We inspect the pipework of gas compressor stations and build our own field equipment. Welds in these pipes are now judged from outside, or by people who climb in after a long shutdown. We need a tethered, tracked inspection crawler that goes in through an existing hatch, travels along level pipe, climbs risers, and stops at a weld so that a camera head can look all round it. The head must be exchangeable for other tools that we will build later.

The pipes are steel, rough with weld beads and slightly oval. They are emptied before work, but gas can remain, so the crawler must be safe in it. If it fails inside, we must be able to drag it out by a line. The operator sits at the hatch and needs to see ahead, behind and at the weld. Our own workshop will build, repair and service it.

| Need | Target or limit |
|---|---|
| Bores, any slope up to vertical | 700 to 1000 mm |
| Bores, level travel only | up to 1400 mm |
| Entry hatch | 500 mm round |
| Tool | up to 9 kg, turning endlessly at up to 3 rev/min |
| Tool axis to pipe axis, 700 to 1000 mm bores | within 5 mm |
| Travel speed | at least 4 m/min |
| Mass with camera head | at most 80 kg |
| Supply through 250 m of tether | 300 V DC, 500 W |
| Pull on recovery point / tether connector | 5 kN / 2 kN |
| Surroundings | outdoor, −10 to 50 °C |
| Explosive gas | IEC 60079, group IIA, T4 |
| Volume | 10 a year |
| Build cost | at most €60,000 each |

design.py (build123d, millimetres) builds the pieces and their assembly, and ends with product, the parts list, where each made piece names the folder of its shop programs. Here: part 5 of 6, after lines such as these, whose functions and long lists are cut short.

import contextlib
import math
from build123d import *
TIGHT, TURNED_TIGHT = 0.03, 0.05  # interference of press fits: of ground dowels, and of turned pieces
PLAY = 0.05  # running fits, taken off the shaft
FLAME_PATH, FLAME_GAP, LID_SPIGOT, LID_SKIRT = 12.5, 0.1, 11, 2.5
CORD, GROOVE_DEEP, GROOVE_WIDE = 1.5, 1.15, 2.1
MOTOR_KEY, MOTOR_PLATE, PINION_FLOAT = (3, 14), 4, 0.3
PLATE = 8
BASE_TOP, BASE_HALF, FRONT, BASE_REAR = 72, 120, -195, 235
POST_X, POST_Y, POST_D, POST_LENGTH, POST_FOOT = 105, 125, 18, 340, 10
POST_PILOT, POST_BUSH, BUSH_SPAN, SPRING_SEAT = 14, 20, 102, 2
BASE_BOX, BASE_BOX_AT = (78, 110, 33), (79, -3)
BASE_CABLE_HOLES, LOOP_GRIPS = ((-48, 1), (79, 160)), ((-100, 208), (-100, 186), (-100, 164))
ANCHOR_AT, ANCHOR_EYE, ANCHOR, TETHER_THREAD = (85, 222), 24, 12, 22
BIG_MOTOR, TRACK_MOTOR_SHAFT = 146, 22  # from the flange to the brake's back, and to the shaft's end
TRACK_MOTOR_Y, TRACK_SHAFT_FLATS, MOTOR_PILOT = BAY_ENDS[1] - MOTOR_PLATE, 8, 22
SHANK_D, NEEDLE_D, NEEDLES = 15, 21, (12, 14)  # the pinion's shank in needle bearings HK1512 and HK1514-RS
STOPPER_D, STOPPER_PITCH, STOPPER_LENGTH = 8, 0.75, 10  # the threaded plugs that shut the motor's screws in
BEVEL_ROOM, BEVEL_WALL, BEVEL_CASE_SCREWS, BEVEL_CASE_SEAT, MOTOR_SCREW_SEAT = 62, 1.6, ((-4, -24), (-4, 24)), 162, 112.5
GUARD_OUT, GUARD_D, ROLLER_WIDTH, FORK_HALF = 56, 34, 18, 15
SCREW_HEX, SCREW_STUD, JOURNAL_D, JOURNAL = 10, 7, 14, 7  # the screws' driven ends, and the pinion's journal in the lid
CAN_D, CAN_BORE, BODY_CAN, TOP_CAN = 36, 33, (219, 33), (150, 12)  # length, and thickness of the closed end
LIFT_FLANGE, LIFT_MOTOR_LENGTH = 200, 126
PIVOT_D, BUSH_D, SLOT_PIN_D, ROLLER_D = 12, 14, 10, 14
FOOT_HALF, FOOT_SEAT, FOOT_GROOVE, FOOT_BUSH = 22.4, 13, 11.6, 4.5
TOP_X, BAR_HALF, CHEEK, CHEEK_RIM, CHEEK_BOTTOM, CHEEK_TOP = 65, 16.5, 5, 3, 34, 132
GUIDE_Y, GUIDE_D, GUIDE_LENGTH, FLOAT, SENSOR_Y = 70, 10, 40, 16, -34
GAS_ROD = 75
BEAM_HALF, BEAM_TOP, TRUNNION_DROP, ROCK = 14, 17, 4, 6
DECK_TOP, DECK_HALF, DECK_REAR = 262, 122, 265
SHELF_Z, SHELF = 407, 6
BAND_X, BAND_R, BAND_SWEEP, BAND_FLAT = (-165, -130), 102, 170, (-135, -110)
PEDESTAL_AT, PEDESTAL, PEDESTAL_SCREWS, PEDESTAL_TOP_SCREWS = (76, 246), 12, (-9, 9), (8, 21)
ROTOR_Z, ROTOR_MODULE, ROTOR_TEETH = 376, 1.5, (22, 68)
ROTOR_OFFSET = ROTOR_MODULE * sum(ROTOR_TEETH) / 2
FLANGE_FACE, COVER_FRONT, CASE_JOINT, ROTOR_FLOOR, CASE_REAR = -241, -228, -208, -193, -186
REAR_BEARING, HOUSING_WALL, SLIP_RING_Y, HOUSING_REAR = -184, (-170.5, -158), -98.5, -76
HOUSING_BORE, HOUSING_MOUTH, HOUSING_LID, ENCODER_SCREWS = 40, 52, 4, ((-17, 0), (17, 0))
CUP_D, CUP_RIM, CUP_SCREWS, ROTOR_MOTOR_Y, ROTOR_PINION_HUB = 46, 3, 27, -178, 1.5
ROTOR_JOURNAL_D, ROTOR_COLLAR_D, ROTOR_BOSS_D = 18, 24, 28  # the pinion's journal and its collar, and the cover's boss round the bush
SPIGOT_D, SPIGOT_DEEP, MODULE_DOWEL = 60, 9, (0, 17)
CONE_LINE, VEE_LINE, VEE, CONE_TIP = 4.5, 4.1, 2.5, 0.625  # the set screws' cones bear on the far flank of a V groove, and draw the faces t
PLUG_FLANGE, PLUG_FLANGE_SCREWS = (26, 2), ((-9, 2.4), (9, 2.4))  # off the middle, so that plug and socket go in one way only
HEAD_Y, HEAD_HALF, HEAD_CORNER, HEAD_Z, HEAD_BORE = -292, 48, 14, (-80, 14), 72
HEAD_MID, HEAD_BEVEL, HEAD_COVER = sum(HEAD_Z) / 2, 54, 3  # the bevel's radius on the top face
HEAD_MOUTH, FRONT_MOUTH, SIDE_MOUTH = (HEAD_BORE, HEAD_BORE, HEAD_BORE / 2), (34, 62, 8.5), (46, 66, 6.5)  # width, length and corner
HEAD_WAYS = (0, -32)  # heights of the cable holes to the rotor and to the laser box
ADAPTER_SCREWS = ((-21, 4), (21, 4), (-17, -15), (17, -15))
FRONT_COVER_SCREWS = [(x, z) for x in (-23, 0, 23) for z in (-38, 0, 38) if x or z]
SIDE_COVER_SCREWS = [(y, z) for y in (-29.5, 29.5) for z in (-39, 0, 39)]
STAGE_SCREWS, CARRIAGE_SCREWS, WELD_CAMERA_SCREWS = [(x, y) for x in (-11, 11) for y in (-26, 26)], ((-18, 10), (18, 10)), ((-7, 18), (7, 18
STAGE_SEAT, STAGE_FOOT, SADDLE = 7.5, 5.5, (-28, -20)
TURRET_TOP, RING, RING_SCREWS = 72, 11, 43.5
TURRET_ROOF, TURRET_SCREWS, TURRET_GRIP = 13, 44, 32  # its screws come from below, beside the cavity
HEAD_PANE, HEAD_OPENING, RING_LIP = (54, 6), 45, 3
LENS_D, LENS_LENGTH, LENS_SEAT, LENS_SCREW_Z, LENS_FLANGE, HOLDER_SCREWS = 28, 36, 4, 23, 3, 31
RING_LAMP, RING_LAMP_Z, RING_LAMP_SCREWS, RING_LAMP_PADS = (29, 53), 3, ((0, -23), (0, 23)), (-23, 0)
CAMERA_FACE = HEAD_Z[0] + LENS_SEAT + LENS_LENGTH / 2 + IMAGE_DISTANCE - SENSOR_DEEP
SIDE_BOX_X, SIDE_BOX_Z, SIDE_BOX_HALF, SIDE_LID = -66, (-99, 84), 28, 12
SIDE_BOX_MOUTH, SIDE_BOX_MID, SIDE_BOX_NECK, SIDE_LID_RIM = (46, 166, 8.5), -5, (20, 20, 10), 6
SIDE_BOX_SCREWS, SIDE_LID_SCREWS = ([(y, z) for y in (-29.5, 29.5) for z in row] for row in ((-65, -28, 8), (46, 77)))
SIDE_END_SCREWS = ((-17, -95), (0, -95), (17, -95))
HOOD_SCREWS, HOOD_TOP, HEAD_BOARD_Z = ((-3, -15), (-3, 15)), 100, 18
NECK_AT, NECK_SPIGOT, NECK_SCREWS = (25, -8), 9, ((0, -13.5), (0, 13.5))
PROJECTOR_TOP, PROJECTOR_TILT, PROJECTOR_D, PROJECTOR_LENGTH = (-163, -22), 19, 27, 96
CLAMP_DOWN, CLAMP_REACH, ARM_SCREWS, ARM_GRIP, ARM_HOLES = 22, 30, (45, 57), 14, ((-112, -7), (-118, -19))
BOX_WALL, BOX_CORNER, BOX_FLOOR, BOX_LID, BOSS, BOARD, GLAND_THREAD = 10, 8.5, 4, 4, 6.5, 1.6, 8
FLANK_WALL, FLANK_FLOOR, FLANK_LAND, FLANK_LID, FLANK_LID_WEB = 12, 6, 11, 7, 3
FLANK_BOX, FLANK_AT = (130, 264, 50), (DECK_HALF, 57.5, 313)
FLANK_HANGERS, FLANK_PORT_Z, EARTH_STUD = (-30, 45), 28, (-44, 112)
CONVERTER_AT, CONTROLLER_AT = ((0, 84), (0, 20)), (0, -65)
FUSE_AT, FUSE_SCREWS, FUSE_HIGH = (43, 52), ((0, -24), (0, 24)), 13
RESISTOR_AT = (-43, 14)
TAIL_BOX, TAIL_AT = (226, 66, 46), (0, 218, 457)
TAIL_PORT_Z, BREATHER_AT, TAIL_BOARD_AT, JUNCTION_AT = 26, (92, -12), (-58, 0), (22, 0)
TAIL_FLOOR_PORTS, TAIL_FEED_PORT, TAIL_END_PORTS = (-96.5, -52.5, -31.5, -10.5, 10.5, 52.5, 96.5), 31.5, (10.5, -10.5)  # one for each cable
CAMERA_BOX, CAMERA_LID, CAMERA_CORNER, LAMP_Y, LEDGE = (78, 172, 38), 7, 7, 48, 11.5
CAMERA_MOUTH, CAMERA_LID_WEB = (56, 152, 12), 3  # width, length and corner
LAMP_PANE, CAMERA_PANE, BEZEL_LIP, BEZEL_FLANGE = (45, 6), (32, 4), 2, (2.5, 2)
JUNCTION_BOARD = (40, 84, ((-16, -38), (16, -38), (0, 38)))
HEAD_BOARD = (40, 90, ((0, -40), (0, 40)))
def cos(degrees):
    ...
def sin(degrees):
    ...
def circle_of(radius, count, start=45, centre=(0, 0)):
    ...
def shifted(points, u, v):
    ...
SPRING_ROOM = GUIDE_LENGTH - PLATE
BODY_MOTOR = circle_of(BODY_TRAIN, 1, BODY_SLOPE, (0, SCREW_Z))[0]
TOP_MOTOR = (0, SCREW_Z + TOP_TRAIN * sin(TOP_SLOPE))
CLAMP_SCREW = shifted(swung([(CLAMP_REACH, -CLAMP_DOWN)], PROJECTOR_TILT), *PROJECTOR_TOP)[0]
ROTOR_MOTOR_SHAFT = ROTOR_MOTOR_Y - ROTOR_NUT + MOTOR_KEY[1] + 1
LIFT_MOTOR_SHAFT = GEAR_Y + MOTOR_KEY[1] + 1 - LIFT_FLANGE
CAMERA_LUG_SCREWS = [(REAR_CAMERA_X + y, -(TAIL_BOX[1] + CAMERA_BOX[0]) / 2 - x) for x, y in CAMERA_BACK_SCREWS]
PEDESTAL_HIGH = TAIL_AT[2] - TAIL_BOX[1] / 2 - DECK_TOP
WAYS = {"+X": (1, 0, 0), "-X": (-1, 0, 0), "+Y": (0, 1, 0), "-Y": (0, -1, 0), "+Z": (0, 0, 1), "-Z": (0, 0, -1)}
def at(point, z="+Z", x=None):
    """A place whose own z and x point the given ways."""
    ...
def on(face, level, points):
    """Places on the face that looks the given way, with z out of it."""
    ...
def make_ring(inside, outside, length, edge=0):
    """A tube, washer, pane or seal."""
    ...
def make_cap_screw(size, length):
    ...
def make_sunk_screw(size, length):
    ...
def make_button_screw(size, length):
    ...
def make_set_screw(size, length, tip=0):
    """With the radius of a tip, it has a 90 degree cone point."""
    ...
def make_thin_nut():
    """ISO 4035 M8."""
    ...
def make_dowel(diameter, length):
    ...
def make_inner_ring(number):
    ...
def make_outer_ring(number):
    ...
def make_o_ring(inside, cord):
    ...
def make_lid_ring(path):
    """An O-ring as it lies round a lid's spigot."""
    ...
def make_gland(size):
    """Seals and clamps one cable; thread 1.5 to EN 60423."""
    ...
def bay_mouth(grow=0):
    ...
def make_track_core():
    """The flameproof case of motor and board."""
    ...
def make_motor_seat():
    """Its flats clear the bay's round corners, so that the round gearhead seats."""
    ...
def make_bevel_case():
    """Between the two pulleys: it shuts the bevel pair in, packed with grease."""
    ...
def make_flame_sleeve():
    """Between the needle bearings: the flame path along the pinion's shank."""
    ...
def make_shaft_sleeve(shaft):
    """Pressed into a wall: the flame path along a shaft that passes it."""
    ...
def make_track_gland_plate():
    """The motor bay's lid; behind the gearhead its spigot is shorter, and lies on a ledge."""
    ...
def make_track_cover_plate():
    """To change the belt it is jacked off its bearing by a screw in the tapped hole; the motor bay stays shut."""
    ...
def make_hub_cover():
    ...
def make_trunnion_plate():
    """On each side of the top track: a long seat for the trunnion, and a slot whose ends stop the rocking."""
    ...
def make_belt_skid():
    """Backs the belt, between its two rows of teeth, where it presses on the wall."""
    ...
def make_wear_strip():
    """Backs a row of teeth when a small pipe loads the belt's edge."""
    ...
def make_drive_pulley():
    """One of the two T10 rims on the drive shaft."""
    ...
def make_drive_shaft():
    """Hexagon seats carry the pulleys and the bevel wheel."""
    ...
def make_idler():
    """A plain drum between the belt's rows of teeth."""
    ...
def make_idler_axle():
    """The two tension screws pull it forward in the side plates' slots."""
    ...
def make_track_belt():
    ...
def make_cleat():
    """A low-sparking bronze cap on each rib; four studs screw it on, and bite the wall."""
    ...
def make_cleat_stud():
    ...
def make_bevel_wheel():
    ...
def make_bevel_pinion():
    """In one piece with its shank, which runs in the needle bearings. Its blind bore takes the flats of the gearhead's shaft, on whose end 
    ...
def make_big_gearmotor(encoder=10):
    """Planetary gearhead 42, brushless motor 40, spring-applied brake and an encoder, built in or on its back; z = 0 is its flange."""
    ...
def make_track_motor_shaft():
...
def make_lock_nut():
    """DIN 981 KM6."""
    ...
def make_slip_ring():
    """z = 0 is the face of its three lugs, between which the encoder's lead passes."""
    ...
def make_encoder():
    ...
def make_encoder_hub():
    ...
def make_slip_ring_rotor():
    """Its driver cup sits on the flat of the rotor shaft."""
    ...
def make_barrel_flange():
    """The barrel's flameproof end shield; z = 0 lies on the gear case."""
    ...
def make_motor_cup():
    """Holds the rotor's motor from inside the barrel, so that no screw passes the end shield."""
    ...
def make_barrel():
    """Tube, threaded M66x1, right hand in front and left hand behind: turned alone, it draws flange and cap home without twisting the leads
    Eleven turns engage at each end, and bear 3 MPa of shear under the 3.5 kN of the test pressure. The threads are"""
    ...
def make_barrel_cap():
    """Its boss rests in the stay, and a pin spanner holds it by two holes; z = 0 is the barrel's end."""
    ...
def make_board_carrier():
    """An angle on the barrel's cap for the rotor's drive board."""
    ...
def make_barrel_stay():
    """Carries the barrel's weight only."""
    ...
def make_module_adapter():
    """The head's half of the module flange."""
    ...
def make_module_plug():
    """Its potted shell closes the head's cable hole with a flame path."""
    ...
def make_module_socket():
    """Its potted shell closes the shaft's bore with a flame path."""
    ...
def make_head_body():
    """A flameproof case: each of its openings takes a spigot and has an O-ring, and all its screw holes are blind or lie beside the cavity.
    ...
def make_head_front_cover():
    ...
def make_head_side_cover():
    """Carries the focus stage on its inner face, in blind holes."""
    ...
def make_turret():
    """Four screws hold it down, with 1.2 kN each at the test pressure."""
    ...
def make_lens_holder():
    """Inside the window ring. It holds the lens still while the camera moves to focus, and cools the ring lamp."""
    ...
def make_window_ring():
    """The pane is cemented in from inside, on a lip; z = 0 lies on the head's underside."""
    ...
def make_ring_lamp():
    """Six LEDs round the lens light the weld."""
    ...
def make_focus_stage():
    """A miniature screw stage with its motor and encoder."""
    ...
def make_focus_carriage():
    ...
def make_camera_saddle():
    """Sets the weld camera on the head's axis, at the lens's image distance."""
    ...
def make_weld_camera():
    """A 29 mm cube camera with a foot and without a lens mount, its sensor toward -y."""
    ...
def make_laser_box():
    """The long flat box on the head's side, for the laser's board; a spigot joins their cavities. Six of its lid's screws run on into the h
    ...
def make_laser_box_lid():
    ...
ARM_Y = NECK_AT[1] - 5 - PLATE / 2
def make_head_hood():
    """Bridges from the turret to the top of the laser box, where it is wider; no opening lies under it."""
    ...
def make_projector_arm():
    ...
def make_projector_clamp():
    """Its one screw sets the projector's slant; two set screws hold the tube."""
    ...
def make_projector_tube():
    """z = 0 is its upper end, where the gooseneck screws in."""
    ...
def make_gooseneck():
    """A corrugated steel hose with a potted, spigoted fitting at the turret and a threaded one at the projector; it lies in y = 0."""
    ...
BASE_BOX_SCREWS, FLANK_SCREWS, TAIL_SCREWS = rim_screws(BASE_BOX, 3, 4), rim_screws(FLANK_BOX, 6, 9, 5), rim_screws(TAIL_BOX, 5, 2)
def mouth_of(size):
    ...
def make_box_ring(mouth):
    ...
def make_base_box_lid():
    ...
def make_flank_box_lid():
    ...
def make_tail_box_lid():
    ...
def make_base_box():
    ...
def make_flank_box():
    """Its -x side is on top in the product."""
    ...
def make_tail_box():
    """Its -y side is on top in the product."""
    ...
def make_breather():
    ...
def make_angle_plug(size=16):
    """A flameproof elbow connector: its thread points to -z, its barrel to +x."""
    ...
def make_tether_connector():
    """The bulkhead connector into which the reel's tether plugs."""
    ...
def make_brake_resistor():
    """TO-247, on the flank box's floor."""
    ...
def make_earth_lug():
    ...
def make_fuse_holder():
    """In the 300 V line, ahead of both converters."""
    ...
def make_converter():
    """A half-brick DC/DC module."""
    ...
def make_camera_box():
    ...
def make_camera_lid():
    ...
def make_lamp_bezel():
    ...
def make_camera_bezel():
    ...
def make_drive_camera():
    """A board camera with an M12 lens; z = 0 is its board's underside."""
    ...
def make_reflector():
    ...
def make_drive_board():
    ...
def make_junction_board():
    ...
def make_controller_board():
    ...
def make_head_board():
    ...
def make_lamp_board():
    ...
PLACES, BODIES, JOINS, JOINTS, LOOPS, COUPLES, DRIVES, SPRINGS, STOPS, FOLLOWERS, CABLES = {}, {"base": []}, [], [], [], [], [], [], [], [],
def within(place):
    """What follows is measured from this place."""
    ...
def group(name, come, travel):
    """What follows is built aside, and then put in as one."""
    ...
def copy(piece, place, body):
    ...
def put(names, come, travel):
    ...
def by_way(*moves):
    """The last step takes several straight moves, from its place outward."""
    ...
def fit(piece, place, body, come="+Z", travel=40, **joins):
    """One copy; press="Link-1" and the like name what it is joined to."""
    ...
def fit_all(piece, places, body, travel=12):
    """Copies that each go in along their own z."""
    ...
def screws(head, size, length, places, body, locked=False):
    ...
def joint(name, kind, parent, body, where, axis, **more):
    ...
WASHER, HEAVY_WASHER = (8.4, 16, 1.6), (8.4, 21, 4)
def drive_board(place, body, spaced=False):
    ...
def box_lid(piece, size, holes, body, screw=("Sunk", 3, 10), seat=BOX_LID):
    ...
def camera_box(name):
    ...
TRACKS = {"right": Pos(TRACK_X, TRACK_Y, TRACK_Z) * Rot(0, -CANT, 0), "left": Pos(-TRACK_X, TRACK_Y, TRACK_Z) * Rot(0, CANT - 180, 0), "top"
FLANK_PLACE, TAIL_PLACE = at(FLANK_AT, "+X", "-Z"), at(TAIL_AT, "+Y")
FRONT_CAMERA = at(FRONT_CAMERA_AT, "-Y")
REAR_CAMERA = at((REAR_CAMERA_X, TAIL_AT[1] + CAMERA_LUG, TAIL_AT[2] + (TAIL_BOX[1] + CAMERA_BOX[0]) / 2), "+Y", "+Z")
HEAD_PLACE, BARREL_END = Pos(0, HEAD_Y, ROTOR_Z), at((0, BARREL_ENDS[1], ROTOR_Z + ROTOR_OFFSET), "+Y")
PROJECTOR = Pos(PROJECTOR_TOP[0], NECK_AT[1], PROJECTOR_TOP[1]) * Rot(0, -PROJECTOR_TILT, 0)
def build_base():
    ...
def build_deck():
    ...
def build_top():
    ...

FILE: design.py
def build_tail():
    feet = [(s * PEDESTAL_AT[0] + x, PEDESTAL_AT[1]) for s in (-1, 1) for x in PEDESTAL_SCREWS]
    heads = [(s * PEDESTAL_AT[0], DECK_TOP + PEDESTAL_HIGH - z) for s in (-1, 1) for z in PEDESTAL_TOP_SCREWS]
    with group("tail", "+Y", 90):
        with within(TAIL_PLACE):
            high = TAIL_BOX[1] / 2
            fit("Tail box", Location(), "deck")
            drive_board(Pos(*TAIL_BOARD_AT, BOX_FLOOR + BOSS) * Rot(0, 0, 90), "deck")
            with within(Pos(*JUNCTION_AT, BOX_FLOOR + BOSS) * Rot(0, 0, 90)):
                fit("Junction board", Location(), "deck", "+Z", 50)
                screws("Button", 3, 6, on("+Z", BOARD, JUNCTION_BOARD[2]), "deck")
            fit_all("Gland M16", on("+Y", high, [(TAIL_FEED_PORT, TAIL_PORT_Z)]), "deck")
            fit_all("Gland M12", on("+Y", high, [(x, TAIL_PORT_Z) for x in TAIL_FLOOR_PORTS]) + on("-X", -TAIL_BOX[0] / 2, [(y, TAIL_PORT_Z) for y in TAIL_END_PORTS]), "deck")
            fit_all("Breather", on("-Z", 0, [BREATHER_AT]), "deck")
            box_lid("Tail box lid", TAIL_BOX, TAIL_SCREWS, "deck")
        for s in (-1, 1):
            fit("Pedestal", Pos(s * PEDESTAL_AT[0], PEDESTAL_AT[1], DECK_TOP), "deck", "+Y")
        screws("Cap", 5, 20, on("+Y", PEDESTAL_AT[1] + PEDESTAL / 2, heads), "deck")
        with within(REAR_CAMERA), group("rear camera", "+Z", 20):
            camera_box("rear camera")
        with within(TAIL_PLACE):
            screws("Cap", 4, 16, on("-Z", 0, CAMERA_LUG_SCREWS), "deck")
    screws("Cap", 5, 16, on("-Z", DECK_TOP - PLATE, feet), "deck")

def build_head():
    with within(HEAD_PLACE), group("optical head", "-Y", 30):
        fit("Head body", Location(), "head")
        flange = at((0, FLANGE_FACE - HEAD_Y, 0), "+Y")
        adapter = fit("Module adapter", flange, "head", "+Y")
        screws("Sunk", 4, 20, on("+Y", FLANGE_FACE - HEAD_Y + SPIGOT_DEEP, ADAPTER_SCREWS), "head")
        fit("Dowel 5x16", flange * Pos(MODULE_DOWEL[0], -MODULE_DOWEL[1], -3), "head", "+Y", 20, press=adapter)
        fit("Module plug", flange, "head", "+Y", 30)
        screws("Sunk", 3, 8, [flange * place for place in on("+Z", SPIGOT_DEEP, PLUG_FLANGE_SCREWS)], "head")
        with within(at((HEAD_HALF, 0, HEAD_MID), "+X")):
            fit("Head side O-ring", Pos(0, 0, -GROOVE_DEEP / 2), "head")
            with group("focus unit", "+Z", 80):
                fit("Head side cover", Location(), "head")
                with within(Pos(0, 0, -STAGE_SEAT)):
                    stage = put([copy("Focus stage", Location(), "head"), copy("Focus carriage", Location(), "focus")], "-Z", 20)
                    screws("Cap", 3, 10, on("-Z", -STAGE_FOOT, STAGE_SCREWS), "head")
                    fit("Camera saddle", Location(), "focus", "-Z")
                    screws("Cap", 3, 14, on("-Z", SADDLE[0], CARRIAGE_SCREWS), "focus")
            screws("Sunk", 3, 8, on("+Z", HEAD_COVER, SIDE_COVER_SCREWS), "head")
            with within(Pos(0, CAMERA_FACE - HEAD_MID, -HEAD_HALF)):
                fit("Weld camera", Location(), "focus", "+Y")
                screws("Cap", 3, 10, on("+Y", 3, WELD_CAMERA_SCREWS), "focus")
            joint("focus", "slide", "head", "focus", (0, 10, -15 - STAGE_SEAT), "+Y", range=[-6, 6])
            # The sensor runs from 51 to 63 mm behind the 50 mm lens; walls 292, 442 and 860 away are sharp at 60.3, 56.4 and 53.1.
            # The stage holds by its self-locking screw, which is listed as a brake
            DRIVES.append({"joint": "focus", "by": stage, "rated": 50, "peak": 70, "speed": 5, "brake": True})
        fit("Head O-ring", Pos(0, 0, HEAD_Z[1] - GROOVE_DEEP / 2), "head")
        fit("Turret", Location(), "head")
        screws("Cap", 4, 40, on("-Z", HEAD_Z[1] - TURRET_GRIP, circle_of(TURRET_SCREWS, 4)), "head", locked=True)
        with within(at((0, -HEAD_HALF, HEAD_MID), "-Y")):
            fit("Head front O-ring", Pos(0, 0, -GROOVE_DEEP / 2), "head")
            fit("Head front cover", Location(), "head")
            screws("Sunk", 3, 8, on("+Z", HEAD_COVER, FRONT_COVER_SCREWS), "head")
        with within(Pos(0, 0, HEAD_Z[0])):
            fit("Head O-ring", Pos(0, 0, GROOVE_DEEP / 2), "head", "-Z")
            with group("head window", "-Z", 45):
                ring = fit("Window ring", Location(), "head")
                fit("Head window", Pos(0, 0, RING_LIP - RING), "head", glue=ring)
                with group("lens", "+Z", 20):
                    fit("Lens holder", Location(), "head")
                    fit("Weld lens", Pos(0, 0, LENS_SEAT), "head")
                    screws("Set", 4, 6, on("-Y", -(LENS_D - PLAY) / 2 - 6, [(0, LENS_SCREW_Z)]), "head", locked=True)
                    fit("Ring lamp board", at((0, 0, RING_LAMP_Z), "-Z"), "head", "-Z")
                    screws("Button", 3, 6, on("-Z", RING_LAMP_Z - BOARD, RING_LAMP_SCREWS), "head")
                screws("Button", 3, 8, on("+Z", LID_SPIGOT + LENS_FLANGE, circle_of(HOLDER_SCREWS, 4)), "head", locked=True)
            screws("Sunk", 3, 16, on("-Z", -RING, circle_of(RING_SCREWS, 8, 22.5)), "head")
        floor = -HEAD_HALF - BOX_FLOOR
        fit("Head neck O-ring", at((GROOVE_DEEP / 2 - HEAD_HALF, 0, HEAD_WAYS[1]), "-X"), "head", "-X")
        box = fit("Laser box", Location(), "head", "-X")
        fit("Cable bush 10x16", at((floor, 0, HEAD_WAYS[1]), "+X"), "head", "-X", 40, glue=box)
        fit("Head board", HEAD_BOARD_PLACE, "head", "-X")
        screws("Button", 3, 6, on("-X", floor - BOSS - BOARD, shifted(HEAD_BOARD[2], 0, HEAD_BOARD_Z)), "head")
        fit("Side box O-ring", at((SIDE_BOX_X + GROOVE_DEEP / 2, 0, SIDE_BOX_MID), "-X"), "head", "-X")
        fit("Laser box lid", Location(), "head", "-X", 30)
        screws("Cap", 3, 30, on("-X", SIDE_BOX_X - SIDE_LID_RIM, SIDE_BOX_SCREWS), "head")
        screws("Cap", 3, 14, on("-X", SIDE_BOX_X - SIDE_LID_RIM, SIDE_LID_SCREWS), "head")
        screws("Sunk", 3, 20, on("-X", SIDE_BOX_X - SIDE_LID, SIDE_END_SCREWS), "head")
        fit("Head hood", Location(), "head")
        screws("Cap", 3, 30, on("+Z", HOOD_TOP - 3, HOOD_SCREWS), "head")
        with group("projector", "+Y", 80):
            with within(PROJECTOR):
                tube = fit("Projector tube", Location(), "head")
                fit("Projector window", Pos(0, 0, 3 - PROJECTOR_LENGTH), "head", "+Z", 100, glue=tube)
                fit("Line laser", Pos(0, 0, 6 - PROJECTOR_LENGTH), "head", "+Z", 100, glue=tube)
                fit("Projector clamp", Pos(0, 0, -CLAMP_DOWN), "head", "-Z", 90)
                screws("Set", 4, 6, on("-Y", -(PROJECTOR_D - PLAY) / 2 - 6, [(0, z - CLAMP_DOWN) for z in (-4.5, 4.5)]), "head", locked=True)
            fit("Gooseneck", Pos(0, NECK_AT[1], 0), "head", (-sin(PROJECTOR_TILT), 0, cos(PROJECTOR_TILT)), 12)
        by_way((0, 0, TURRET_ROOF + 1), (0, 80, 0))
        screws("Button", 3, 8, on("+Z", TURRET_TOP + 3, shifted(NECK_SCREWS, *NECK_AT)), "head")
        fit("Projector arm", Pos(0, ARM_Y, 0), "head", "-Y")
        screws("Cap", 3, 20, on("-X", SIDE_BOX_X - SIDE_LID - ARM_GRIP, [(ARM_Y, z) for z in ARM_SCREWS]), "head", locked=True)
        screws("Button", 5, 16, on("-Y", ARM_Y - PLATE / 2, [CLAMP_SCREW]), "head")
    with within(at((0, 0, ROTOR_Z), "+Y")):
        tip = (SPIGOT_D - PLAY) / 2 - VEE + CONE_LINE - VEE_LINE + CONE_TIP
        screws("Cone set", 5, 12, [at((x, y, FLANGE_FACE + CONE_LINE), (x, y, 0), "+Z") for x, y in circle_of(tip + 12, 3, 90)], "head", locked=True)


HEAD_BOARD_PLACE = at((-HEAD_HALF - BOX_FLOOR - BOSS, 0, HEAD_BOARD_Z), "-X", "-Y")


def copies(piece, shape):
    return [place * shape for place in PLACES[piece]]


# ---------------------------------------------------------------- cables
# The wires at fuse, converters and earth lug are single cores; all other cables have several, their return among them.
# Inside a case they are stripped to their cores, but keep their diameter here
# Ties hold them to the bodies that are named, and compound fills the glands round them; neither is drawn
# A bight hangs free between its ties; its points are listed with the bodies that move most nearly as it does
def spot(place, x, y, z, way=None):
    """A point of a placed piece in the product, with the way in which a cable passes it."""
    where = tuple((place * Pos(x, y, z)).position)
    return (*where, tuple((place * Pos(*WAYS[way])).position - place.position)) if way else where


def leaving(gland, wall=10):
    """Straight out through a gland."""
    return [spot(gland, 0, 0, -wall, "+Z"), spot(gland, 0, 0, 25, "+Z")]


def back(points):
    return [(*p[:3], tuple(-v for v in WAYS.get(p[3], p[3]))) if len(p) > 3 else p for p in reversed(points)]


def entering(gland, wall=10):
    return back(leaving(gland, wall))


def cable(diameter, colour, *route):
    """A body's name, then the points that it carries; a point without a way takes that from its neighbours."""
    points = []
    for item in route:
        if isinstance(item, str):
            body = item
        else:
            points.append((body, Vector(*item[:3]), item[3] if len(item) > 3 else None))
    through = []
    for k, (body, where, way) in enumerate(points):
        legs = [(b[1] - a[1]).normalized() for a, b in zip(points[max(k - 1, 0):k + 1], points[max(k, 1):k + 2])]
        way = Vector(WAYS.get(way, way)) if way else sum(legs, Vector())
        through.append([body, [round(v, 1) for v in where], [round(v, 3) for v in way.normalized()]])
    CABLES.append({"d": diameter, "finish": colour + " rubber", "through": through})


# Sockets on the boards, and how high their plugs stand
DRIVE_SOCKETS = {"bus": (0, -26), "motor": (-15.5, 8), "sensors": (16, 17)}
CONTROLLER_SOCKETS = {"48 V in": (-22, 38), "24 V in": (22, 38), "drives": (-41, 14), "head": (41, 14), "front camera": (-18, -38), "rear camera": (-41, -14), "tether": (18, -38), "force": (41, -14), "resistor": (-1, 39)}
JUNCTION_SOCKETS = {"in": (0, -33), "rotor": (10, -15), "base": (10, 4), "right": (10, 23), "left": (-10, -15), "top": (-10, 4), "tail": (-10, 23)}
HEAD_SOCKETS = {"supply": (0, -31), "camera": (-14.5, -17), "focus": (14.5, -12), "laser": (0, 31), "lamp": (-12, 31)}
LAMP_PADS, PLUG_HIGH = (0, 20.5), 9


def socket(board, sockets, name, x=0):
    return spot(board, sockets[name][0] + x, sockets[name][1], PLUG_HIGH, "+Z")


def lay_cables():
    grey, white, black, orange = "#8c8e90", "#dcdad0", "black", "#f07a1e"
    boards = dict(zip(("base", "right", "left", "rotor", "top", "tail"), PLACES["Drive board"]))
    drive = lambda name, which, x=0: socket(boards[name], DRIVE_SOCKETS, which, x)
    controller = lambda which, x=0: socket(PLACES["Controller board"][0], CONTROLLER_SOCKETS, which, x)
    junction = lambda which: socket(PLACES["Junction board"][0], JUNCTION_SOCKETS, which)
    *flank_ports, tail_feed = PLACES["Gland M16"]
    (body_can, drop, *switch_ports, base_port, right_gland, left_gland, housing_gland, barrel_gland, top_can, front_top, front_bottom, top_gland,
     to_base, to_right, to_left, to_lift, to_rotor, to_near_switch, to_far_switch, to_top, to_lamps, rear_right, rear_left) = PLACES["Gland M12"]
    plugs, (tether,) = PLACES["Angle plug"], PLACES["Tether plug"]
    barrel = lambda k: spot(plugs[k], 62, 0, 16, "+X")
    pins = lambda plug, x=0, y=0: spot(plug, x, y, -8, "-Z")
    in_tail = lambda x, y, z, way=None: spot(TAIL_PLACE, x, y, z, way)
    flank = lambda x, y, z, way=None: spot(FLANK_PLACE, x, y, z, way)

    # Tracks: the bus comes in by the gland; motor, brake and encoder hang on the track's own board
    for side, gland, body in (("right", right_gland, "base"), ("left", left_gland, "base"), ("top", top_gland, "top track frame")):
        for which, z, diameter in (("motor", 12, 3), ("sensors", -12, 2.5)):
            cable(diameter, black, body, drive(side, which), spot(TRACKS[side], -8, -84, z, "+Y"), spot(TRACKS[side], -8, TRACK_MOTOR_Y - BIG_MOTOR, z, "+Y"))
    into_track = lambda side, gland: [*back([spot(gland, 0, 0, -11, "+Z"), spot(gland, 0, 0, 21, "+Z")]), *back([drive(side, "bus")])]

    # Body lift: one hybrid cable for the motor's phases, Hall sensors and encoder, and one for each end switch
    x, z, hole, motor_back = BODY_MOTOR[0], BASE_TOP + BODY_MOTOR[1], BASE_CABLE_HOLES[0][1], LIFT_FLANGE - LIFT_MOTOR_LENGTH
    cable(6, black, "base", drive("base", "motor"), (78, 17, 99), *leaving(drop, GLAND_THREAD), (62, 26, 26, (-4, -1, 0)), (-22, 7, 34), (x, hole, 62, "+Z"), (x, hole, z - 7, "+Z"), (x, hole + 10, z, "+Y"), (x, motor_back, z, "+Y"))
    near, far = PLACES["End switch"][:2]
    cable(3, black, "base", spot(near, 0, 0, 20, "+Z"), (47, 68, 89), (42, 88, 88), (50, 98, 87), *entering(switch_ports[0]), (78, 24, 100), *back([drive("base", "sensors")]))
    cable(3, black, "base", spot(far, 0, 0, 20, "+Z"), (60, 140, 89), *entering(switch_ports[1]), (87, 22, 100), *back([drive("base", "sensors")]))

    # From the deck to the base, in a slack loop inside the band: one bus cable each for the body lift and the two lower tracks.
    # They run beside the deck to three grips in the base plate, lower than the deck ever comes, and cross under the plate
    def loop(k):
        x, (grip_x, grip_y), centre = (-156, -146, -138)[k], LOOP_GRIPS[k], (BAND_FLAT[0], SHELF_Z - BAND_R - 1)
        return [(x + 22, 228 - 8 * k, 366 + 2 * k), (x, 175, 385), (x, -60, 396, "-Y"), *[(x, y, z) for y, z in circle_of(BAND_R - 8, 9, 100, centre)[:5]], (x, -60, 210, "+Y"),
                "base", (x + 2, grip_y - 70, 142, "+Y"), (grip_x - 18, grip_y - 8, 130), (grip_x, grip_y, BASE_TOP + 25, "-Z"), (grip_x, grip_y, BASE_TOP - PLATE, "-Z")]

    x, y = BASE_CABLE_HOLES[1]
    cable(6.5, black, "deck", junction("base"), in_tail(-4, 2, 41, "-X"), in_tail(-72, 2, 40, "-X"), *leaving(to_base), *loop(0), (-70, 214, 34), (45, 208, 30), (x, y + 24, 34), (x, y, 64, "+Z"), (x + 4, y - 26, 112, "-Y"),
          *entering(base_port), (92, -8, 98), *back([drive("base", "bus")]))
    cable(4.5, white, "deck", junction("right"), in_tail(-30, 8, 34, "-X"), *leaving(to_right), (-76, 230, 372, (-4, -1, 0)), *loop(1), (-76, 172, 32), (0, 110, 26), (104, 50, 25), (92, -70, 28), *into_track("right", right_gland))
    cable(4.5, grey, "deck", junction("left"), in_tail(14, -10, 35, "-X"), in_tail(-20, 0, 30), *leaving(to_left), (-60, 222, 378, (-4, -1, 0)), *loop(2), (-88, 138, 30), (-70, 100, 26), (-56, -40, 25), (-74, -88, 30, (-4, -1, 0)),
          (-104, -93, 23.5, (-4, 0, -3)), *into_track("left", left_gland))

    # Tether: from its connector in the anchor, in a bight behind the right track, to the flank box, and on to the converters and the controller
    cable(9, orange, "deck", spot(tether, 62, 0, TETHER_THREAD / 2 + 8, "+X"), (160, 248, 382), (183, 254, 348))
    cable(11, black, "deck", (183, 254, 348, (20, 2, -42)), (201, 248, 275), (225, 252, 201), (217, 333, 156), (148, 331, 151), "base", (138, 176, 159), (106, 160, 125),
          spot(PLACES["Tether connector"][0], 0, 0, -22, "+Z"))
    fuse = lambda y, way: flank(FUSE_AT[0], FUSE_AT[1] + y, FLANK_LAND + FUSE_HIGH, way)
    cable(2.5, "red", "deck", pins(tether, -5, 4), flank(-20, 78, 38), flank(28, 70, 37), fuse(16, "-Z"))
    for k, (_, y) in enumerate(CONVERTER_AT):
        top = FLANK_LAND + 12.7
        cable(2.5, "red", "deck", fuse(-16, "+Z"), flank(26, y / 2 + 25, 42 - 6 * k), flank(10, y + 14, top, "-Z"))
        cable(2.5, black, "deck", pins(tether, 3 - 6 * k), flank(-36, y + 14, 40), flank(-12, y + 14, top, "-Z"))
        for colour, x in (("red", -2.5), (black, 2.5)):
            cable(3, colour, "deck", flank(12 + 2 * x, y - 20, top, "+Z"), flank(x - 4 + 24 * k, y / 2 - 24, 42 - 4 * k), *back([controller(("48 V in", "24 V in")[k], x + 2.5 * k)]))
    cable(2.5, "green and yellow", "deck", pins(tether, -6, 0), flank(EARTH_STUD[0], EARTH_STUD[1] - 9, FLANK_LAND + 2.5, "+Y"))
    for k, colour in enumerate((black, black, grey, black)):  # three coaxial video lines, and the data pair
        cable(2.5, colour, "deck", pins(tether, 3 * k - 4.5, -5), flank(3 * k - 40, 60, 42, "-Y"), flank(3 * k - 4, -75, 40, "-Y"), *back([controller("tether", 5 * k - 7.5)]))
    cable(3, black, "deck", controller("resistor"), flank(-20, -24, 33), flank(-40, -16, 22), flank(RESISTOR_AT[0], RESISTOR_AT[1] - 15, FLANK_LAND + 2, "+Y"))

    # Controller to the junction board in the tail box, and from there to the rotor, the top lift and the top track
    cable(7, black, "deck", controller("drives"), flank(-46, -15, 32), flank(-44, 60, 24), *leaving(flank_ports[0]), (128, 262, 350), (70, 272, 362), *entering(tail_feed), in_tail(42, 6, 36), *back([junction("in")]))
    cable(4.5, grey, "deck", junction("tail"), in_tail(-16, -6, 30), *back([drive("tail", "bus")]))
    cable(4.5, grey, "deck", junction("rotor"), in_tail(22, 12, 31), *leaving(to_rotor), (8, 226, 380), (4, 208, 400), (0, 204, 428), *entering(barrel_gland, 38), *back([drive("rotor", "bus")]))
    for which, x, diameter in (("motor", 12, 3), ("sensors", -12, 2.5)):
        cable(diameter, black, "deck", drive("rotor", which), (x, 30, ROTOR_Z + ROTOR_OFFSET + 12), (x, ROTOR_MOTOR_Y + BIG_MOTOR, ROTOR_Z + ROTOR_OFFSET, "-Y"))
    z = DECK_TOP + TOP_MOTOR[1]
    cable(6, black, "deck", drive("tail", "motor"), in_tail(-42, -14, 38, "+X"), in_tail(-14, 2, 24), *leaving(to_lift), (-10, 212, 359, "-Y"), (-10, 140, 359, "-Y"), (-8, 25, z + 44, "-Y"), (-3, 2, z + 22, "-Z"),
          *entering(top_can), (0, motor_back, z, "+Y"))
    for k, switch in enumerate(PLACES["End switch"][2:]):
        past = [(116, 161, 288), (113, 158, 308)] if k else [(118, 74, 292, (0, 1, 1)), (119.5, 138, 302, "+Y")]
        cable(3, black, "deck", spot(switch, 0, 0, 20, "+Z"), *past, (108, 172, 325 + 4 * k), (100, 210, 352 + 4 * k), *[(62, 228, 374)][k:],
              *entering((to_near_switch, to_far_switch)[k]), in_tail(36 + 40 * k, 12 + 3 * k, 42, "-X"), in_tail(-50, 12 + 3 * k, 42, "-X"), *back([drive("tail", "sensors")]))
    # The top track's cable hangs in a bight behind the left shoulder arm, clear of the scissor, and is tied along the housing
    cable(4.5, grey, "deck", junction("top"), in_tail(-30, -15, 36, "-X"), in_tail(-80, -6, 30), *leaving(to_top), (-157, 234, 443), "left link a", (-195, 178, 303, "-X"),
          "left housing", (-117, 162, 525), (-94, 122, 548), (-95, 90, 546), (-96, -60, 545), (-92, -98, 580), "top track frame", *into_track("top", top_gland))

    # Force sensor: free round the link's tip to its plug; from there a bight in each opening of the right scissor, with a tie under the knee, and along the deck
    plug = PLACES["Sensor plug"][0]
    cable(3, grey, "right housing", spot(PLACES["Force sensor"][0], 0, 0, -20, "-Z"), (TOP_X + 7, -37, 533), "right upper link b", (TOP_X + 12, -119, 544), (TOP_X + 9, -123, 521), spot(plug, 0, 0, 22, "-Z"))
    cable(4, grey, "right upper link b", spot(plug, 0, 0, -8, "-Z"), (TOP_X - 12, -53, 483), (TOP_X + 4, -48, 481), "right upper link a", (TOP_X + 13, -79, 475), (TOP_X + 9, -112, 471), (TOP_X + 2, -126, 440),
          "right link b", (TOP_X + 1, -110, 381), (TOP_X - 17, -81, 376), (TOP_X - 19, -41, 362), "right link a", (TOP_X + 28, -62, 357), (TOP_X + 24, -130, 332),
          "deck", (94, -79, 299), (103, -60, 286), (104, -15, 310), (104, 32, 286), (106, 90, 316), (119.5, 125, 318), (108, 165, 300), (111, 230, 284), (134, 244, 280), *entering(flank_ports[2]), flank(44, 0, 34),
          *back([controller("force")]))

    # Cameras: video by one gland, the lamps by the other
    def camera_leads(box, video, lamps, body="deck"):
        ledge = CAMERA_BOX[2] - LEDGE
        cable(2, "red", body, spot(box, 0, -LAMP_Y - LAMP_PADS[1], ledge, "-Z"), spot(box, 8, -40, 12), spot(box, 8, 40, 12), spot(box, 0, LAMP_Y + LAMP_PADS[1], ledge, "+Z"))
        return [*entering(video), spot(box, 0, 13, ledge - 6, "-Y")], [*entering(lamps), spot(box, 0, -LAMP_Y - LAMP_PADS[1] + 3, ledge, "+Z")]

    video, lamps = camera_leads(FRONT_CAMERA, front_top, front_bottom)
    cable(5, white, "deck", barrel(2), (182, -96, 385), (172, -100, 415), (158, -104, 462), (148, -135, 482), *video)
    cable(5, black, "deck", barrel(0), (178, 57, 392, "+X"), (193, 32, 385), (186, -60, 372), (186, -112, 300), (160, -122, 232), (148, -142, 214), *lamps)
    video, lamps = camera_leads(REAR_CAMERA, rear_right, rear_left)
    cable(5, white, "deck", barrel(1), (174, 134, 396), (182, 165, 425), (172, 205, 485), (140, 232, 520), *video)
    cable(4, black, "deck", drive("tail", "motor"), in_tail(-82, -13, 32, "-X"), *leaving(to_lamps), (-165, 240, 495), *lamps)
    for k, which, x in ((2, "front camera", 2), (0, "front camera", -2), (1, "rear camera", 0)):
        cable(3, grey, "deck", pins(plugs[k]), *back([controller(which, x)]))

    # One cable to the slip ring, where the rotor encoder's cores branch off inside the housing; and on through the hollow shaft to the head
    cable(6, grey, "deck", controller("head"), flank(32, -10, 40), *leaving(flank_ports[1]), (132, 244, 322), (92, 228, 345), (44, 216, 359), (14, 172, 359, "-Y"), (12, 120, 360), (10, 40, 372),
          *entering(housing_gland), (0, SLIP_RING_Y + 3, ROTOR_Z, "-Y"))
    under = ROTOR_Z - HOUSING_BORE / 2 + 1.5
    cable(2, black, "deck", (0, HOUSING_WALL[1] + 8, under, "+Y"), (0, SLIP_RING_Y + 5, under, "+Y"), (0, SLIP_RING_Y + 12, under + 7, "+Z"), (0, SLIP_RING_Y + 3, under + 14, "-Y"))
    head = lambda x, y, z, way=None: spot(HEAD_PLACE, x, y, z, way)
    board = lambda which: socket(PLACES["Head board"][0], HEAD_SOCKETS, which)[:3]
    wall = lambda y, z: [head(x, y, z + HEAD_WAYS[1], "-X") for x in (-33, -54)]
    cable(3, grey, "head", spot(PLACES["Slip ring rotor"][0], 0, 0, 0.1, "-Z"), spot(PLACES["Module socket"][0], 0, 0, 20, "-Z"))
    ways = circle_of(3, 5, 90)
    cable(3, grey, "head", head(0, HEAD_BORE / 2, HEAD_WAYS[0], "-Y"), head(-16, 20, -18), *wall(*ways[0]), head(-71, 1, -24), board("supply"))
    cable(3, black, "focus", head(0, 0, CAMERA_FACE + 30, "+Z"), "head", head(-13, -1, 46), head(-24, -2, 28), head(-22, -2, -14), *wall(*ways[1]), head(-71, -9, -18), board("camera"))
    cable(3, black, "head", head(27, -4, HEAD_MID - 10, "-Z"), head(17, -22, -50), head(-16, -22, -43), *wall(*ways[2]), head(-71, 10, -22), board("focus"))
    cable(3, black, "head", board("laser"), head(-71, 4, 36, "-Z"), head(-71, 5, -20, "-Z"), *back(wall(*ways[4])), head(-21, 7, -16), head(-22, 8, 34), head(-4, 8, 50), head(17, -5, 44),
          head(*NECK_AT, TURRET_TOP - TURRET_ROOF, "+Z"))
    cable(2.5, "red", "head", board("lamp"), head(-71, 10, 36, "-Z"), head(-71, 8, -20, "-Z"), *back(wall(*ways[3])), head(*RING_LAMP_PADS, -46, "-Z"), head(*RING_LAMP_PADS, HEAD_Z[0] + RING_LAMP_Z, "-Z"))
    cable(3, black, "head", spot(HEAD_PLACE * PROJECTOR, 0, 0, -8), spot(HEAD_PLACE * PROJECTOR, 0, 0, 66 - PROJECTOR_LENGTH))


if __name__ == "__main__":
    build_base()
    build_deck()
    build_top()
    build_tail()
    build_head()
    lay_cables()
    assembly = Compound(children=[
        *copies("Base plate", make_base_plate()),  # Base plate
        *copies("Base tray", make_base_tray()),  # Base tray
        *copies("Bulkhead", make_bulkhead()),  # Bulkhead
        *copies("Cable hook", make_cable_hook()),  # Cable hook
        *copies("Guide post", make_guide_post()),  # Guide post
        *copies("Post foot", make_post_foot()),  # Post foot
        *copies("Post spring", make_post_spring()),  # Post spring
        *copies("Spring seat", make_spring_seat()),  # Spring seat
        *copies("Tether anchor", make_tether_anchor()),  # Tether anchor
        *copies("Tow eye", make_tow_eye()),  # Tow eye
        *copies("Track core", make_track_core()),  # Track core
        *copies("Bevel case", make_bevel_case()),  # Bevel case
        *copies("Flame sleeve", make_flame_sleeve()),  # Flame sleeve
        *copies("Motor seat", make_motor_seat()),  # Motor seat
        *copies("Track gland plate", make_track_gland_plate()),  # Track gland plate
        *copies("Track cover plate", make_track_cover_plate()),  # Track cover plate
        *copies("Hub cover", make_hub_cover()),  # Hub cover
        *copies("Belt skid", make_belt_skid()),  # Belt skid
        *copies("Drive pulley", make_drive_pulley()),  # Drive pulley
        *copies("Drive shaft", make_drive_shaft()),  # Drive shaft
        *copies("Idler", make_idler()),  # Idler
        *copies("Idler axle", make_idler_axle()),  # Idler axle
        *copies("Cleat", make_cleat()),  # Cleat
        *copies("Guard fork", make_guard_fork()),  # Guard fork
        *copies("Guard roller", make_guard_roller()),  # Guard roller
        *copies("Shoulder roller", make_shoulder_roller()),  # Shoulder roller
        *copies("Screw bracket", make_screw_bracket()),  # Screw bracket
        *copies("Middle bracket", make_middle_bracket()),  # Middle bracket
        *copies("Rear bracket", make_rear_bracket()),  # Rear bracket
        *copies("Bracket cap", make_bracket_cap()),  # Bracket cap
        *copies("Open bracket cap", make_open_bracket_cap()),  # Open bracket cap
        *copies("Rail", make_rail()),  # Rail
        *copies("Nut block", make_nut_block()),  # Nut block
        *copies("Nut shoe", make_nut_shoe()),  # Nut shoe
        *copies("Nut keeper", make_nut_keeper()),  # Nut keeper
        *copies("Body link", make_body_link()),  # Body link
        *copies("Lower link", make_lower_link()),  # Lower link
        *copies("Upper link", make_upper_link()),  # Upper link
        *copies("Foot pin", make_foot_pin()),  # Foot pin
        *copies("Pivot pin", make_pivot_pin()),  # Pivot pin
        *copies("Short pivot pin", make_short_pivot_pin()),  # Short pivot pin
        *copies("Pivot cap", make_pivot_cap()),  # Pivot cap
        *copies("Slot roller", make_slot_roller()),  # Slot roller
        *copies("Body lift cheek", make_body_lift_cheek()),  # Body lift cheek
        *copies("Top lift cheek", make_top_lift_cheek()),  # Top lift cheek
        *copies("Top bar", make_top_bar()),  # Top bar
        *copies("Lift lug", make_lift_lug()),  # Lift lug
        *copies("Plug bracket", make_plug_bracket()),  # Plug bracket
        *copies("Data plate", make_data_plate()),  # Data plate
        *copies("Track spring", make_track_spring()),  # Track spring
        *copies("Rocker beam", make_rocker_beam()),  # Rocker beam
        *copies("Trunnion", make_trunnion()),  # Trunnion
        *copies("Body gear case", make_body_gear_case()),  # Body gear case
        *copies("Body gear lid", make_body_gear_lid()),  # Body gear lid
        *copies("Top gear case", make_top_gear_case()),  # Top gear case
        *copies("Top gear lid", make_top_gear_lid()),  # Top gear lid
        *copies("Body motor can", make_body_motor_can()),  # Body motor can
        *copies("Top motor can", make_top_motor_can()),  # Top motor can
        *copies("Can plug", make_can_plug()),  # Can plug
        *copies("Motor plate", make_motor_plate()),  # Motor plate
        *copies("Lift motor sleeve", make_shaft_sleeve(8)),  # Lift motor sleeve
        *copies("Screw wheel", make_screw_wheel()),  # Screw wheel
        *copies("Lift pinion", make_lift_pinion()),  # Lift pinion
        *copies("Idler gear", make_idler_gear()),  # Idler gear
        *copies("Deck", make_deck()),  # Deck
        *copies("Web", make_web()),  # Web
        *copies("Shelf", make_shelf()),  # Shelf
        *copies("Front upright", make_front_upright()),  # Front upright
        *copies("Flank upright", make_flank_upright()),  # Flank upright
        *copies("Post sleeve", make_post_sleeve()),  # Post sleeve
        *copies("Shoulder arm", make_shoulder_arm()),  # Shoulder arm
        *copies("Cable band", make_cable_band()),  # Cable band
        *copies("Pedestal", make_pedestal()),  # Pedestal
        *copies("Rotor gear case", make_rotor_gear_case()),  # Rotor gear case
        *copies("Rotor cover", make_rotor_cover()),  # Rotor cover
        *copies("Rotor housing", make_rotor_housing()),  # Rotor housing
        *copies("Rotor housing lid", make_rotor_housing_lid()),  # Rotor housing lid
        *copies("Rotor shaft", make_rotor_shaft()),  # Rotor shaft
        *copies("Rotor shaft sleeve", make_shaft_sleeve(20)),  # Rotor shaft sleeve
        *copies("Rotor wheel", make_rotor_wheel()),  # Rotor wheel
        *copies("Rotor pinion", make_rotor_pinion()),  # Rotor pinion
        *copies("Rotor motor sleeve", make_shaft_sleeve(10)),  # Rotor motor sleeve
        *copies("Motor cup", make_motor_cup()),  # Motor cup
        *copies("Barrel flange", make_barrel_flange()),  # Barrel flange
        *copies("Barrel", make_barrel()),  # Barrel
        *copies("Barrel cap", make_barrel_cap()),  # Barrel cap
        *copies("Board carrier", make_board_carrier()),  # Board carrier
        *copies("Barrel stay", make_barrel_stay()),  # Barrel stay

        *copies("Module adapter", make_module_adapter()),  # Module adapter
        *copies("Head body", make_head_body()),  # Head body
        *copies("Head front cover", make_head_front_cover()),  # Head front cover
        *copies("Head side cover", make_head_side_cover()),  # Head side cover
        *copies("Turret", make_turret()),  # Turret
        *copies("Window ring", make_window_ring()),  # Window ring
        *copies("Camera saddle", make_camera_saddle()),  # Camera saddle
        *copies("Laser box", make_laser_box()),  # Laser box
        *copies("Laser box lid", make_laser_box_lid()),  # Laser box lid
        *copies("Head hood", make_head_hood()),  # Head hood
        *copies("Projector arm", make_projector_arm()),  # Projector arm
        *copies("Projector clamp", make_projector_clamp()),  # Projector clamp
        *copies("Projector tube", make_projector_tube()),  # Projector tube
        *copies("Base box", make_base_box()),  # Base box
        *copies("Base box lid", make_base_box_lid()),  # Base box lid
        *copies("Flank box", make_flank_box()),  # Flank box
        *copies("Flank box lid", make_flank_box_lid()),  # Flank box lid
        *copies("Tail box", make_tail_box()),  # Tail box
        *copies("Tail box lid", make_tail_box_lid()),  # Tail box lid
        *copies("Camera box", make_camera_box()),  # Camera box
        *copies("Camera lid", make_camera_lid()),  # Camera lid
        *copies("Lamp bezel", make_lamp_bezel()),  # Lamp bezel
        *copies("Camera bezel", make_camera_bezel()),  # Camera bezel
        *copies("Drive board", make_drive_board()),  # Drive board
        *copies("Junction board", make_junction_board()),  # Junction board
        *copies("Controller board", make_controller_board()),  # Controller board
        *copies("Head board", make_head_board()),  # Head board
        *copies("Lamp board", make_lamp_board()),  # Lamp board
        *copies("Ring lamp board", make_ring_lamp()),  # Ring lamp board
        *copies("Keel cheek", make_keel_cheek()),  # Keel cheek
        *copies("Keel", make_keel()),  # Keel
        *copies("Trunnion plate", make_trunnion_plate()),  # Trunnion plate
        *copies("Lens holder", make_lens_holder()),  # Lens holder
        *copies("Track belt", make_track_belt()),  # Track belt
        *copies("Cleat stud", make_cleat_stud()),  # Cleat stud
        *copies("Wear strip", make_wear_strip()),  # Wear strip
        *copies("Shoe sole", make_shoe_sole()),  # Shoe sole
        *copies("Track gearmotor", make_big_gearmotor(encoder=0)),  # Track gearmotor
        *copies("Track gearmotor shaft", make_track_motor_shaft()),  # Track gearmotor shaft
        *copies("Rotor gearmotor", make_big_gearmotor()),  # Rotor gearmotor
        *copies("Rotor gearmotor shaft", make_motor_shaft(10, ROTOR_MOTOR_SHAFT)),  # Rotor gearmotor shaft
        *copies("Lift gearmotor", make_lift_gearmotor()),  # Lift gearmotor
        *copies("Lift gearmotor rotor", make_lift_gearmotor_rotor()),  # Lift gearmotor rotor
        *copies("Lift gearmotor shaft", make_motor_shaft(8, LIFT_MOTOR_SHAFT)),  # Lift gearmotor shaft
        *copies("Bevel pinion", make_bevel_pinion()),  # Bevel pinion
        *copies("Bevel wheel", make_bevel_wheel()),  # Bevel wheel
        *copies("Needle bearing", make_ring(SHANK_D + TIGHT, NEEDLE_D, NEEDLES[0], 0.5)),  # Needle bearing
        *copies("Sealed needle bearing", make_ring(SHANK_D + TIGHT, NEEDLE_D, NEEDLES[1], 0.5)),  # Sealed needle bearing
        *copies("Shaft lip seal", make_ring(22, 28, 4, 0.4)),  # Shaft lip seal
        *copies("Wheel seal", make_ring(57.5, BEVEL_ROOM - PLAY, 2)),  # Wheel seal
        *copies("Rotor lip seal", make_ring(45, 55, 4, 0.4)),  # Rotor lip seal
        *copies("Barrel O-ring", make_o_ring(64, CORD)),  # Barrel O-ring
        *copies("Can O-ring", make_o_ring(CAN_D - 0.5, CORD)),  # Can O-ring
        *copies("Rotor housing O-ring", make_o_ring(HOUSING_MOUTH - 0.5, CORD)),  # Rotor housing O-ring
        *copies("Head O-ring", make_o_ring(75.5, CORD)),  # Head O-ring
        *copies("Head neck O-ring", make_o_ring(23.5, CORD)),  # Head neck O-ring
        *copies("Head front O-ring", make_box_ring(FRONT_MOUTH)),  # Head front O-ring
        *copies("Head side O-ring", make_box_ring(SIDE_MOUTH)),  # Head side O-ring
        *copies("Side box O-ring", make_box_ring(SIDE_BOX_MOUTH)),  # Side box O-ring
        *copies("Track O-ring", make_lid_ring(bay_mouth(GROOVE_DEEP / 2 - FLAME_GAP))),  # Track O-ring
        *copies("Base box O-ring", make_box_ring(mouth_of(BASE_BOX))),  # Base box O-ring
        *copies("Flank box O-ring", make_box_ring(mouth_of(FLANK_BOX))),  # Flank box O-ring
        *copies("Tail box O-ring", make_box_ring(mouth_of(TAIL_BOX))),  # Tail box O-ring
        *copies("Camera box O-ring", make_box_ring(CAMERA_MOUTH)),  # Camera box O-ring
        *copies("Lead screw", make_lead_screw()),  # Lead screw
        *copies("Lead nut", make_lead_nut()),  # Lead nut
        *copies("Key 5x5x10", make_key(5, 10)),  # Key 5x5x10
        *copies("Key 3x3x14", make_key(*MOTOR_KEY)),  # Key 3x3x14
        *copies("Pivot bush", make_flanged_bush()),  # Pivot bush
        *copies("Roller bush", make_ring(8 + PLAY, 10, ROLLER_WIDTH)),  # Roller bush
        *copies("Idler bush", make_ring(8 + PLAY, 10, 15)),  # Idler bush
        *copies("Pinion bush", make_ring(JOURNAL_D, JOURNAL_D + 2, JOURNAL - 1)),  # Pinion bush
        *copies("Rotor pinion bush", make_ring(ROTOR_JOURNAL_D, ROTOR_JOURNAL_D + 2, JOURNAL - 1)),  # Rotor pinion bush
        *copies("Foot bush", make_ring(PIVOT_D, BUSH_D, FOOT_BUSH)),  # Foot bush
        *copies("Guide bush", make_ring(GUIDE_D + 0.1, GUIDE_D + 2, PLATE - 1)),  # Guide bush
        *copies("Post bush", make_ring(POST_D + 0.1, 20, POST_BUSH)),  # Post bush
        *copies("Large washer M8", make_ring(*HEAVY_WASHER)),  # Large washer M8
        *copies("Washer M8", make_ring(*WASHER)),  # Washer M8
        *copies("Thin nut M8 with thread lock", make_thin_nut()),  # Thin nut M8 with thread lock
        *copies("Board spacer", make_ring(3.2, 6, 3)),  # Board spacer
        *copies("Shoulder screw", make_shoulder_screw()),  # Shoulder screw
        *copies("Lock nut", make_lock_nut()),  # Lock nut
        *copies("Stopping plug", make_set_screw(STOPPER_D, STOPPER_LENGTH)),  # Stopping plug
        *copies("Gland M12", make_gland(12)),  # Gland M12
        *copies("Gland M16", make_gland(16)),  # Gland M16
        *copies("Cable grip", make_gland(12)),  # Cable grip
        *copies("Angle plug", make_angle_plug()),  # Angle plug
        *copies("Tether plug", make_angle_plug(TETHER_THREAD)),  # Tether plug
        *copies("Sensor plug", make_sensor_plug()),  # Sensor plug
        *copies("Tether connector", make_tether_connector()),  # Tether connector
        *copies("Cable bush 10x16", make_ring(10, 12 - PLAY, 16, 0.3)),  # Cable bush 10x16
        *copies("Earth lug", make_earth_lug()),  # Earth lug
        *copies("Breather", make_breather()),  # Breather
        *copies("End switch", make_ring(0, 5, 20, 0.3)),  # End switch
        *copies("Force sensor", make_force_sensor()),  # Force sensor
        *copies("Force sensor rod", make_ring(0, 3, SPRING_ROOM - TRUNNION_DROP - 2)),  # Force sensor rod
        *copies("Gas spring", make_gas_spring()),  # Gas spring
        *copies("Gas spring rod", make_ring(0, 6, GAS_ROD, 1)),  # Gas spring rod
        *copies("Rotor encoder", make_encoder()),  # Rotor encoder
        *copies("Rotor encoder hub", make_encoder_hub()),  # Rotor encoder hub
        *copies("Slip ring", make_slip_ring()),  # Slip ring
        *copies("Slip ring rotor", make_slip_ring_rotor()),  # Slip ring rotor
        *copies("Focus stage", make_focus_stage()),  # Focus stage
        *copies("Focus carriage", make_focus_carriage()),  # Focus carriage
        *copies("Weld camera", make_weld_camera()),  # Weld camera
        *copies("Weld lens", make_ring(0, LENS_D - PLAY, LENS_LENGTH, 0.5)),  # Weld lens
        *copies("Module socket", make_module_socket()),  # Module socket
        *copies("Module plug", make_module_plug()),  # Module plug
        *copies("Fuse holder", make_fuse_holder()),  # Fuse holder
        *copies("Brake resistor", make_brake_resistor()),  # Brake resistor
        *copies("Drive camera", make_drive_camera()),  # Drive camera
        *copies("Line laser", make_ring(0, 20.4, 60, 0.5)),  # Line laser
        *copies("Gooseneck", make_gooseneck()),  # Gooseneck
        *copies("Lamp reflector", make_reflector()),  # Lamp reflector
        *copies("Lamp window", make_ring(0, *LAMP_PANE)),  # Lamp window
        *copies("Camera window", make_ring(0, *CAMERA_PANE)),  # Camera window
        *copies("Head window", make_ring(0, *HEAD_PANE)),  # Head window
        *copies("Projector window", make_ring(0, 20.3, 3)),  # Projector window
        *copies("Drive converter", make_converter()),  # Drive converter
        *copies("Service converter", make_converter()),  # Service converter
        *copies("Bearing 3201 inner ring", make_inner_ring("3201")),  # Bearing 3201 inner ring
        *copies("Bearing 3201 outer ring", make_outer_ring("3201")),  # Bearing 3201 outer ring
        *copies("Bearing 6001 inner ring", make_inner_ring("6001")),  # Bearing 6001 inner ring
        *copies("Bearing 6001 outer ring", make_outer_ring("6001")),  # Bearing 6001 outer ring
        *copies("Bearing 6002 inner ring", make_inner_ring("6002")),  # Bearing 6002 inner ring
        *copies("Bearing 6002 outer ring", make_outer_ring("6002")),  # Bearing 6002 outer ring
        *copies("Bearing 6005 inner ring", make_inner_ring("6005")),  # Bearing 6005 inner ring
        *copies("Bearing 6005 outer ring", make_outer_ring("6005")),  # Bearing 6005 outer ring
        *copies("Bearing 6008 inner ring", make_inner_ring("6008")),  # Bearing 6008 inner ring
        *copies("Bearing 6008 outer ring", make_outer_ring("6008")),  # Bearing 6008 outer ring
        *copies("Bearing 6900 inner ring", make_inner_ring("6900")),  # Bearing 6900 inner ring
        *copies("Bearing 6900 outer ring", make_outer_ring("6900")),  # Bearing 6900 outer ring
        *copies("Dowel 4x10", make_dowel(4, 10)),  # Dowel 4x10
        *copies("Dowel 5x16", make_dowel(5, 16)),  # Dowel 5x16
        *copies("Dowel 5x32", make_dowel(5, 32)),  # Dowel 5x32
        *copies("Dowel 8x30", make_dowel(8, 30)),  # Dowel 8x30
        *copies("Dowel 8x32", make_dowel(8, 32)),  # Dowel 8x32
        *copies("Dowel 10x35", make_dowel(10, 35)),  # Dowel 10x35
        *copies("Dowel 10x45", make_dowel(10, 45)),  # Dowel 10x45
        *copies("Dowel 10x55", make_dowel(10, 55)),  # Dowel 10x55
        *copies("Cone set screw M5x12 with thread lock", make_set_screw(5, 12, CONE_TIP)),  # Cone set screw M5x12 with thread lock
        *copies("Button screw M3x6", make_button_screw(3, 6)),  # Button screw M3x6
        *copies("Button screw M3x8", make_button_screw(3, 8)),  # Button screw M3x8
        *copies("Button screw M3x8 with thread lock", make_button_screw(3, 8)),  # Button screw M3x8 with thread lock
        *copies("Button screw M3x12", make_button_screw(3, 12)),  # Button screw M3x12
        *copies("Button screw M5x16", make_button_screw(5, 16)),  # Button screw M5x16
        *copies("Button screw M5x30", make_button_screw(5, 30)),  # Button screw M5x30
        *copies("Cap screw M3x8", make_cap_screw(3, 8)),  # Cap screw M3x8
        *copies("Cap screw M3x10", make_cap_screw(3, 10)),  # Cap screw M3x10
        *copies("Cap screw M3x10 with thread lock", make_cap_screw(3, 10)),  # Cap screw M3x10 with thread lock
        *copies("Cap screw M3x14", make_cap_screw(3, 14)),  # Cap screw M3x14
        *copies("Cap screw M3x20 with thread lock", make_cap_screw(3, 20)),  # Cap screw M3x20 with thread lock
        *copies("Cap screw M3x30", make_cap_screw(3, 30)),  # Cap screw M3x30
        *copies("Cap screw M4x10", make_cap_screw(4, 10)),  # Cap screw M4x10
        *copies("Cap screw M4x12", make_cap_screw(4, 12)),  # Cap screw M4x12
        *copies("Cap screw M4x16", make_cap_screw(4, 16)),  # Cap screw M4x16
        *copies("Cap screw M4x30 with thread lock", make_cap_screw(4, 30)),  # Cap screw M4x30 with thread lock
        *copies("Cap screw M4x40 with thread lock", make_cap_screw(4, 40)),  # Cap screw M4x40 with thread lock
        *copies("Cap screw M5x16", make_cap_screw(5, 16)),  # Cap screw M5x16
        *copies("Cap screw M5x20", make_cap_screw(5, 20)),  # Cap screw M5x20
        *copies("Cap screw M5x25", make_cap_screw(5, 25)),  # Cap screw M5x25
        *copies("Cap screw M5x80", make_cap_screw(5, 80)),  # Cap screw M5x80
        *copies("Cap screw M5x85", make_cap_screw(5, 85)),  # Cap screw M5x85
        *copies("Cap screw M6x12 with thread lock", make_cap_screw(6, 12)),  # Cap screw M6x12 with thread lock
        *copies("Cap screw M6x16", make_cap_screw(6, 16)),  # Cap screw M6x16
        *copies("Cap screw M8x20 with thread lock", make_cap_screw(8, 20)),  # Cap screw M8x20 with thread lock
        *copies("Set screw M4x6 with thread lock", make_set_screw(4, 6)),  # Set screw M4x6 with thread lock
        *copies("Set screw M5x6 with thread lock", make_set_screw(5, 6)),  # Set screw M5x6 with thread lock
        *copies("Set screw M6x10 with thread lock", make_set_screw(6, 10)),  # Set screw M6x10 with thread lock
        *copies("Sunk screw M3x6 with thread lock", make_sunk_screw(3, 6)),  # Sunk screw M3x6 with thread lock
        *copies("Sunk screw M3x8", make_sunk_screw(3, 8)),  # Sunk screw M3x8
        *copies("Sunk screw M3x8 with thread lock", make_sunk_screw(3, 8)),  # Sunk screw M3x8 with thread lock
        *copies("Sunk screw M3x10", make_sunk_screw(3, 10)),  # Sunk screw M3x10
        *copies("Sunk screw M3x10 with thread lock", make_sunk_screw(3, 10)),  # Sunk screw M3x10 with thread lock
        *copies("Sunk screw M3x12", make_sunk_screw(3, 12)),  # Sunk screw M3x12
        *copies("Sunk screw M3x16", make_sunk_screw(3, 16)),  # Sunk screw M3x16
        *copies("Sunk screw M3x20", make_sunk_screw(3, 20)),  # Sunk screw M3x20
        *copies("Sunk screw M4x12", make_sunk_screw(4, 12)),  # Sunk screw M4x12
        *copies("Sunk screw M4x12 with thread lock", make_sunk_screw(4, 12)),  # Sunk screw M4x12 with thread lock
        *copies("Sunk screw M4x16", make_sunk_screw(4, 16)),  # Sunk screw M4x16
        *copies("Sunk screw M4x16 with thread lock", make_sunk_screw(4, 16)),  # Sunk screw M4x16 with thread lock
        *copies("Sunk screw M4x20", make_sunk_screw(4, 20)),  # Sunk screw M4x20
        *copies("Sunk screw M4x30 with thread lock", make_sunk_screw(4, 30)),  # Sunk screw M4x30 with thread lock
        *copies("Sunk screw M5x16", make_sunk_screw(5, 16)),  # Sunk screw M5x16
        *copies("Sunk screw M5x20", make_sunk_screw(5, 20)),  # Sunk screw M5x20
        *copies("Sunk screw M5x25", make_sunk_screw(5, 25)),  # Sunk screw M5x25
    ])

    ALUMINIUM, HARD_ALUMINIUM, SHEET_ALUMINIUM = "aluminium 6061-T6", "aluminium 7075-T6", "aluminium 5052-H32"
    STAINLESS, GEAR_STEEL, SPRING_WIRE, BRONZE, ACETAL = "stainless steel 303", "alloy steel 42CrMo4", "spring steel", "phosphor bronze", "acetal (POM)"
    YELLOW, ORANGE, RED, BLACK = "#f0dc14 paint", "#ee5a1c paint", "#cf2438 paint", "#1a1a1c paint"
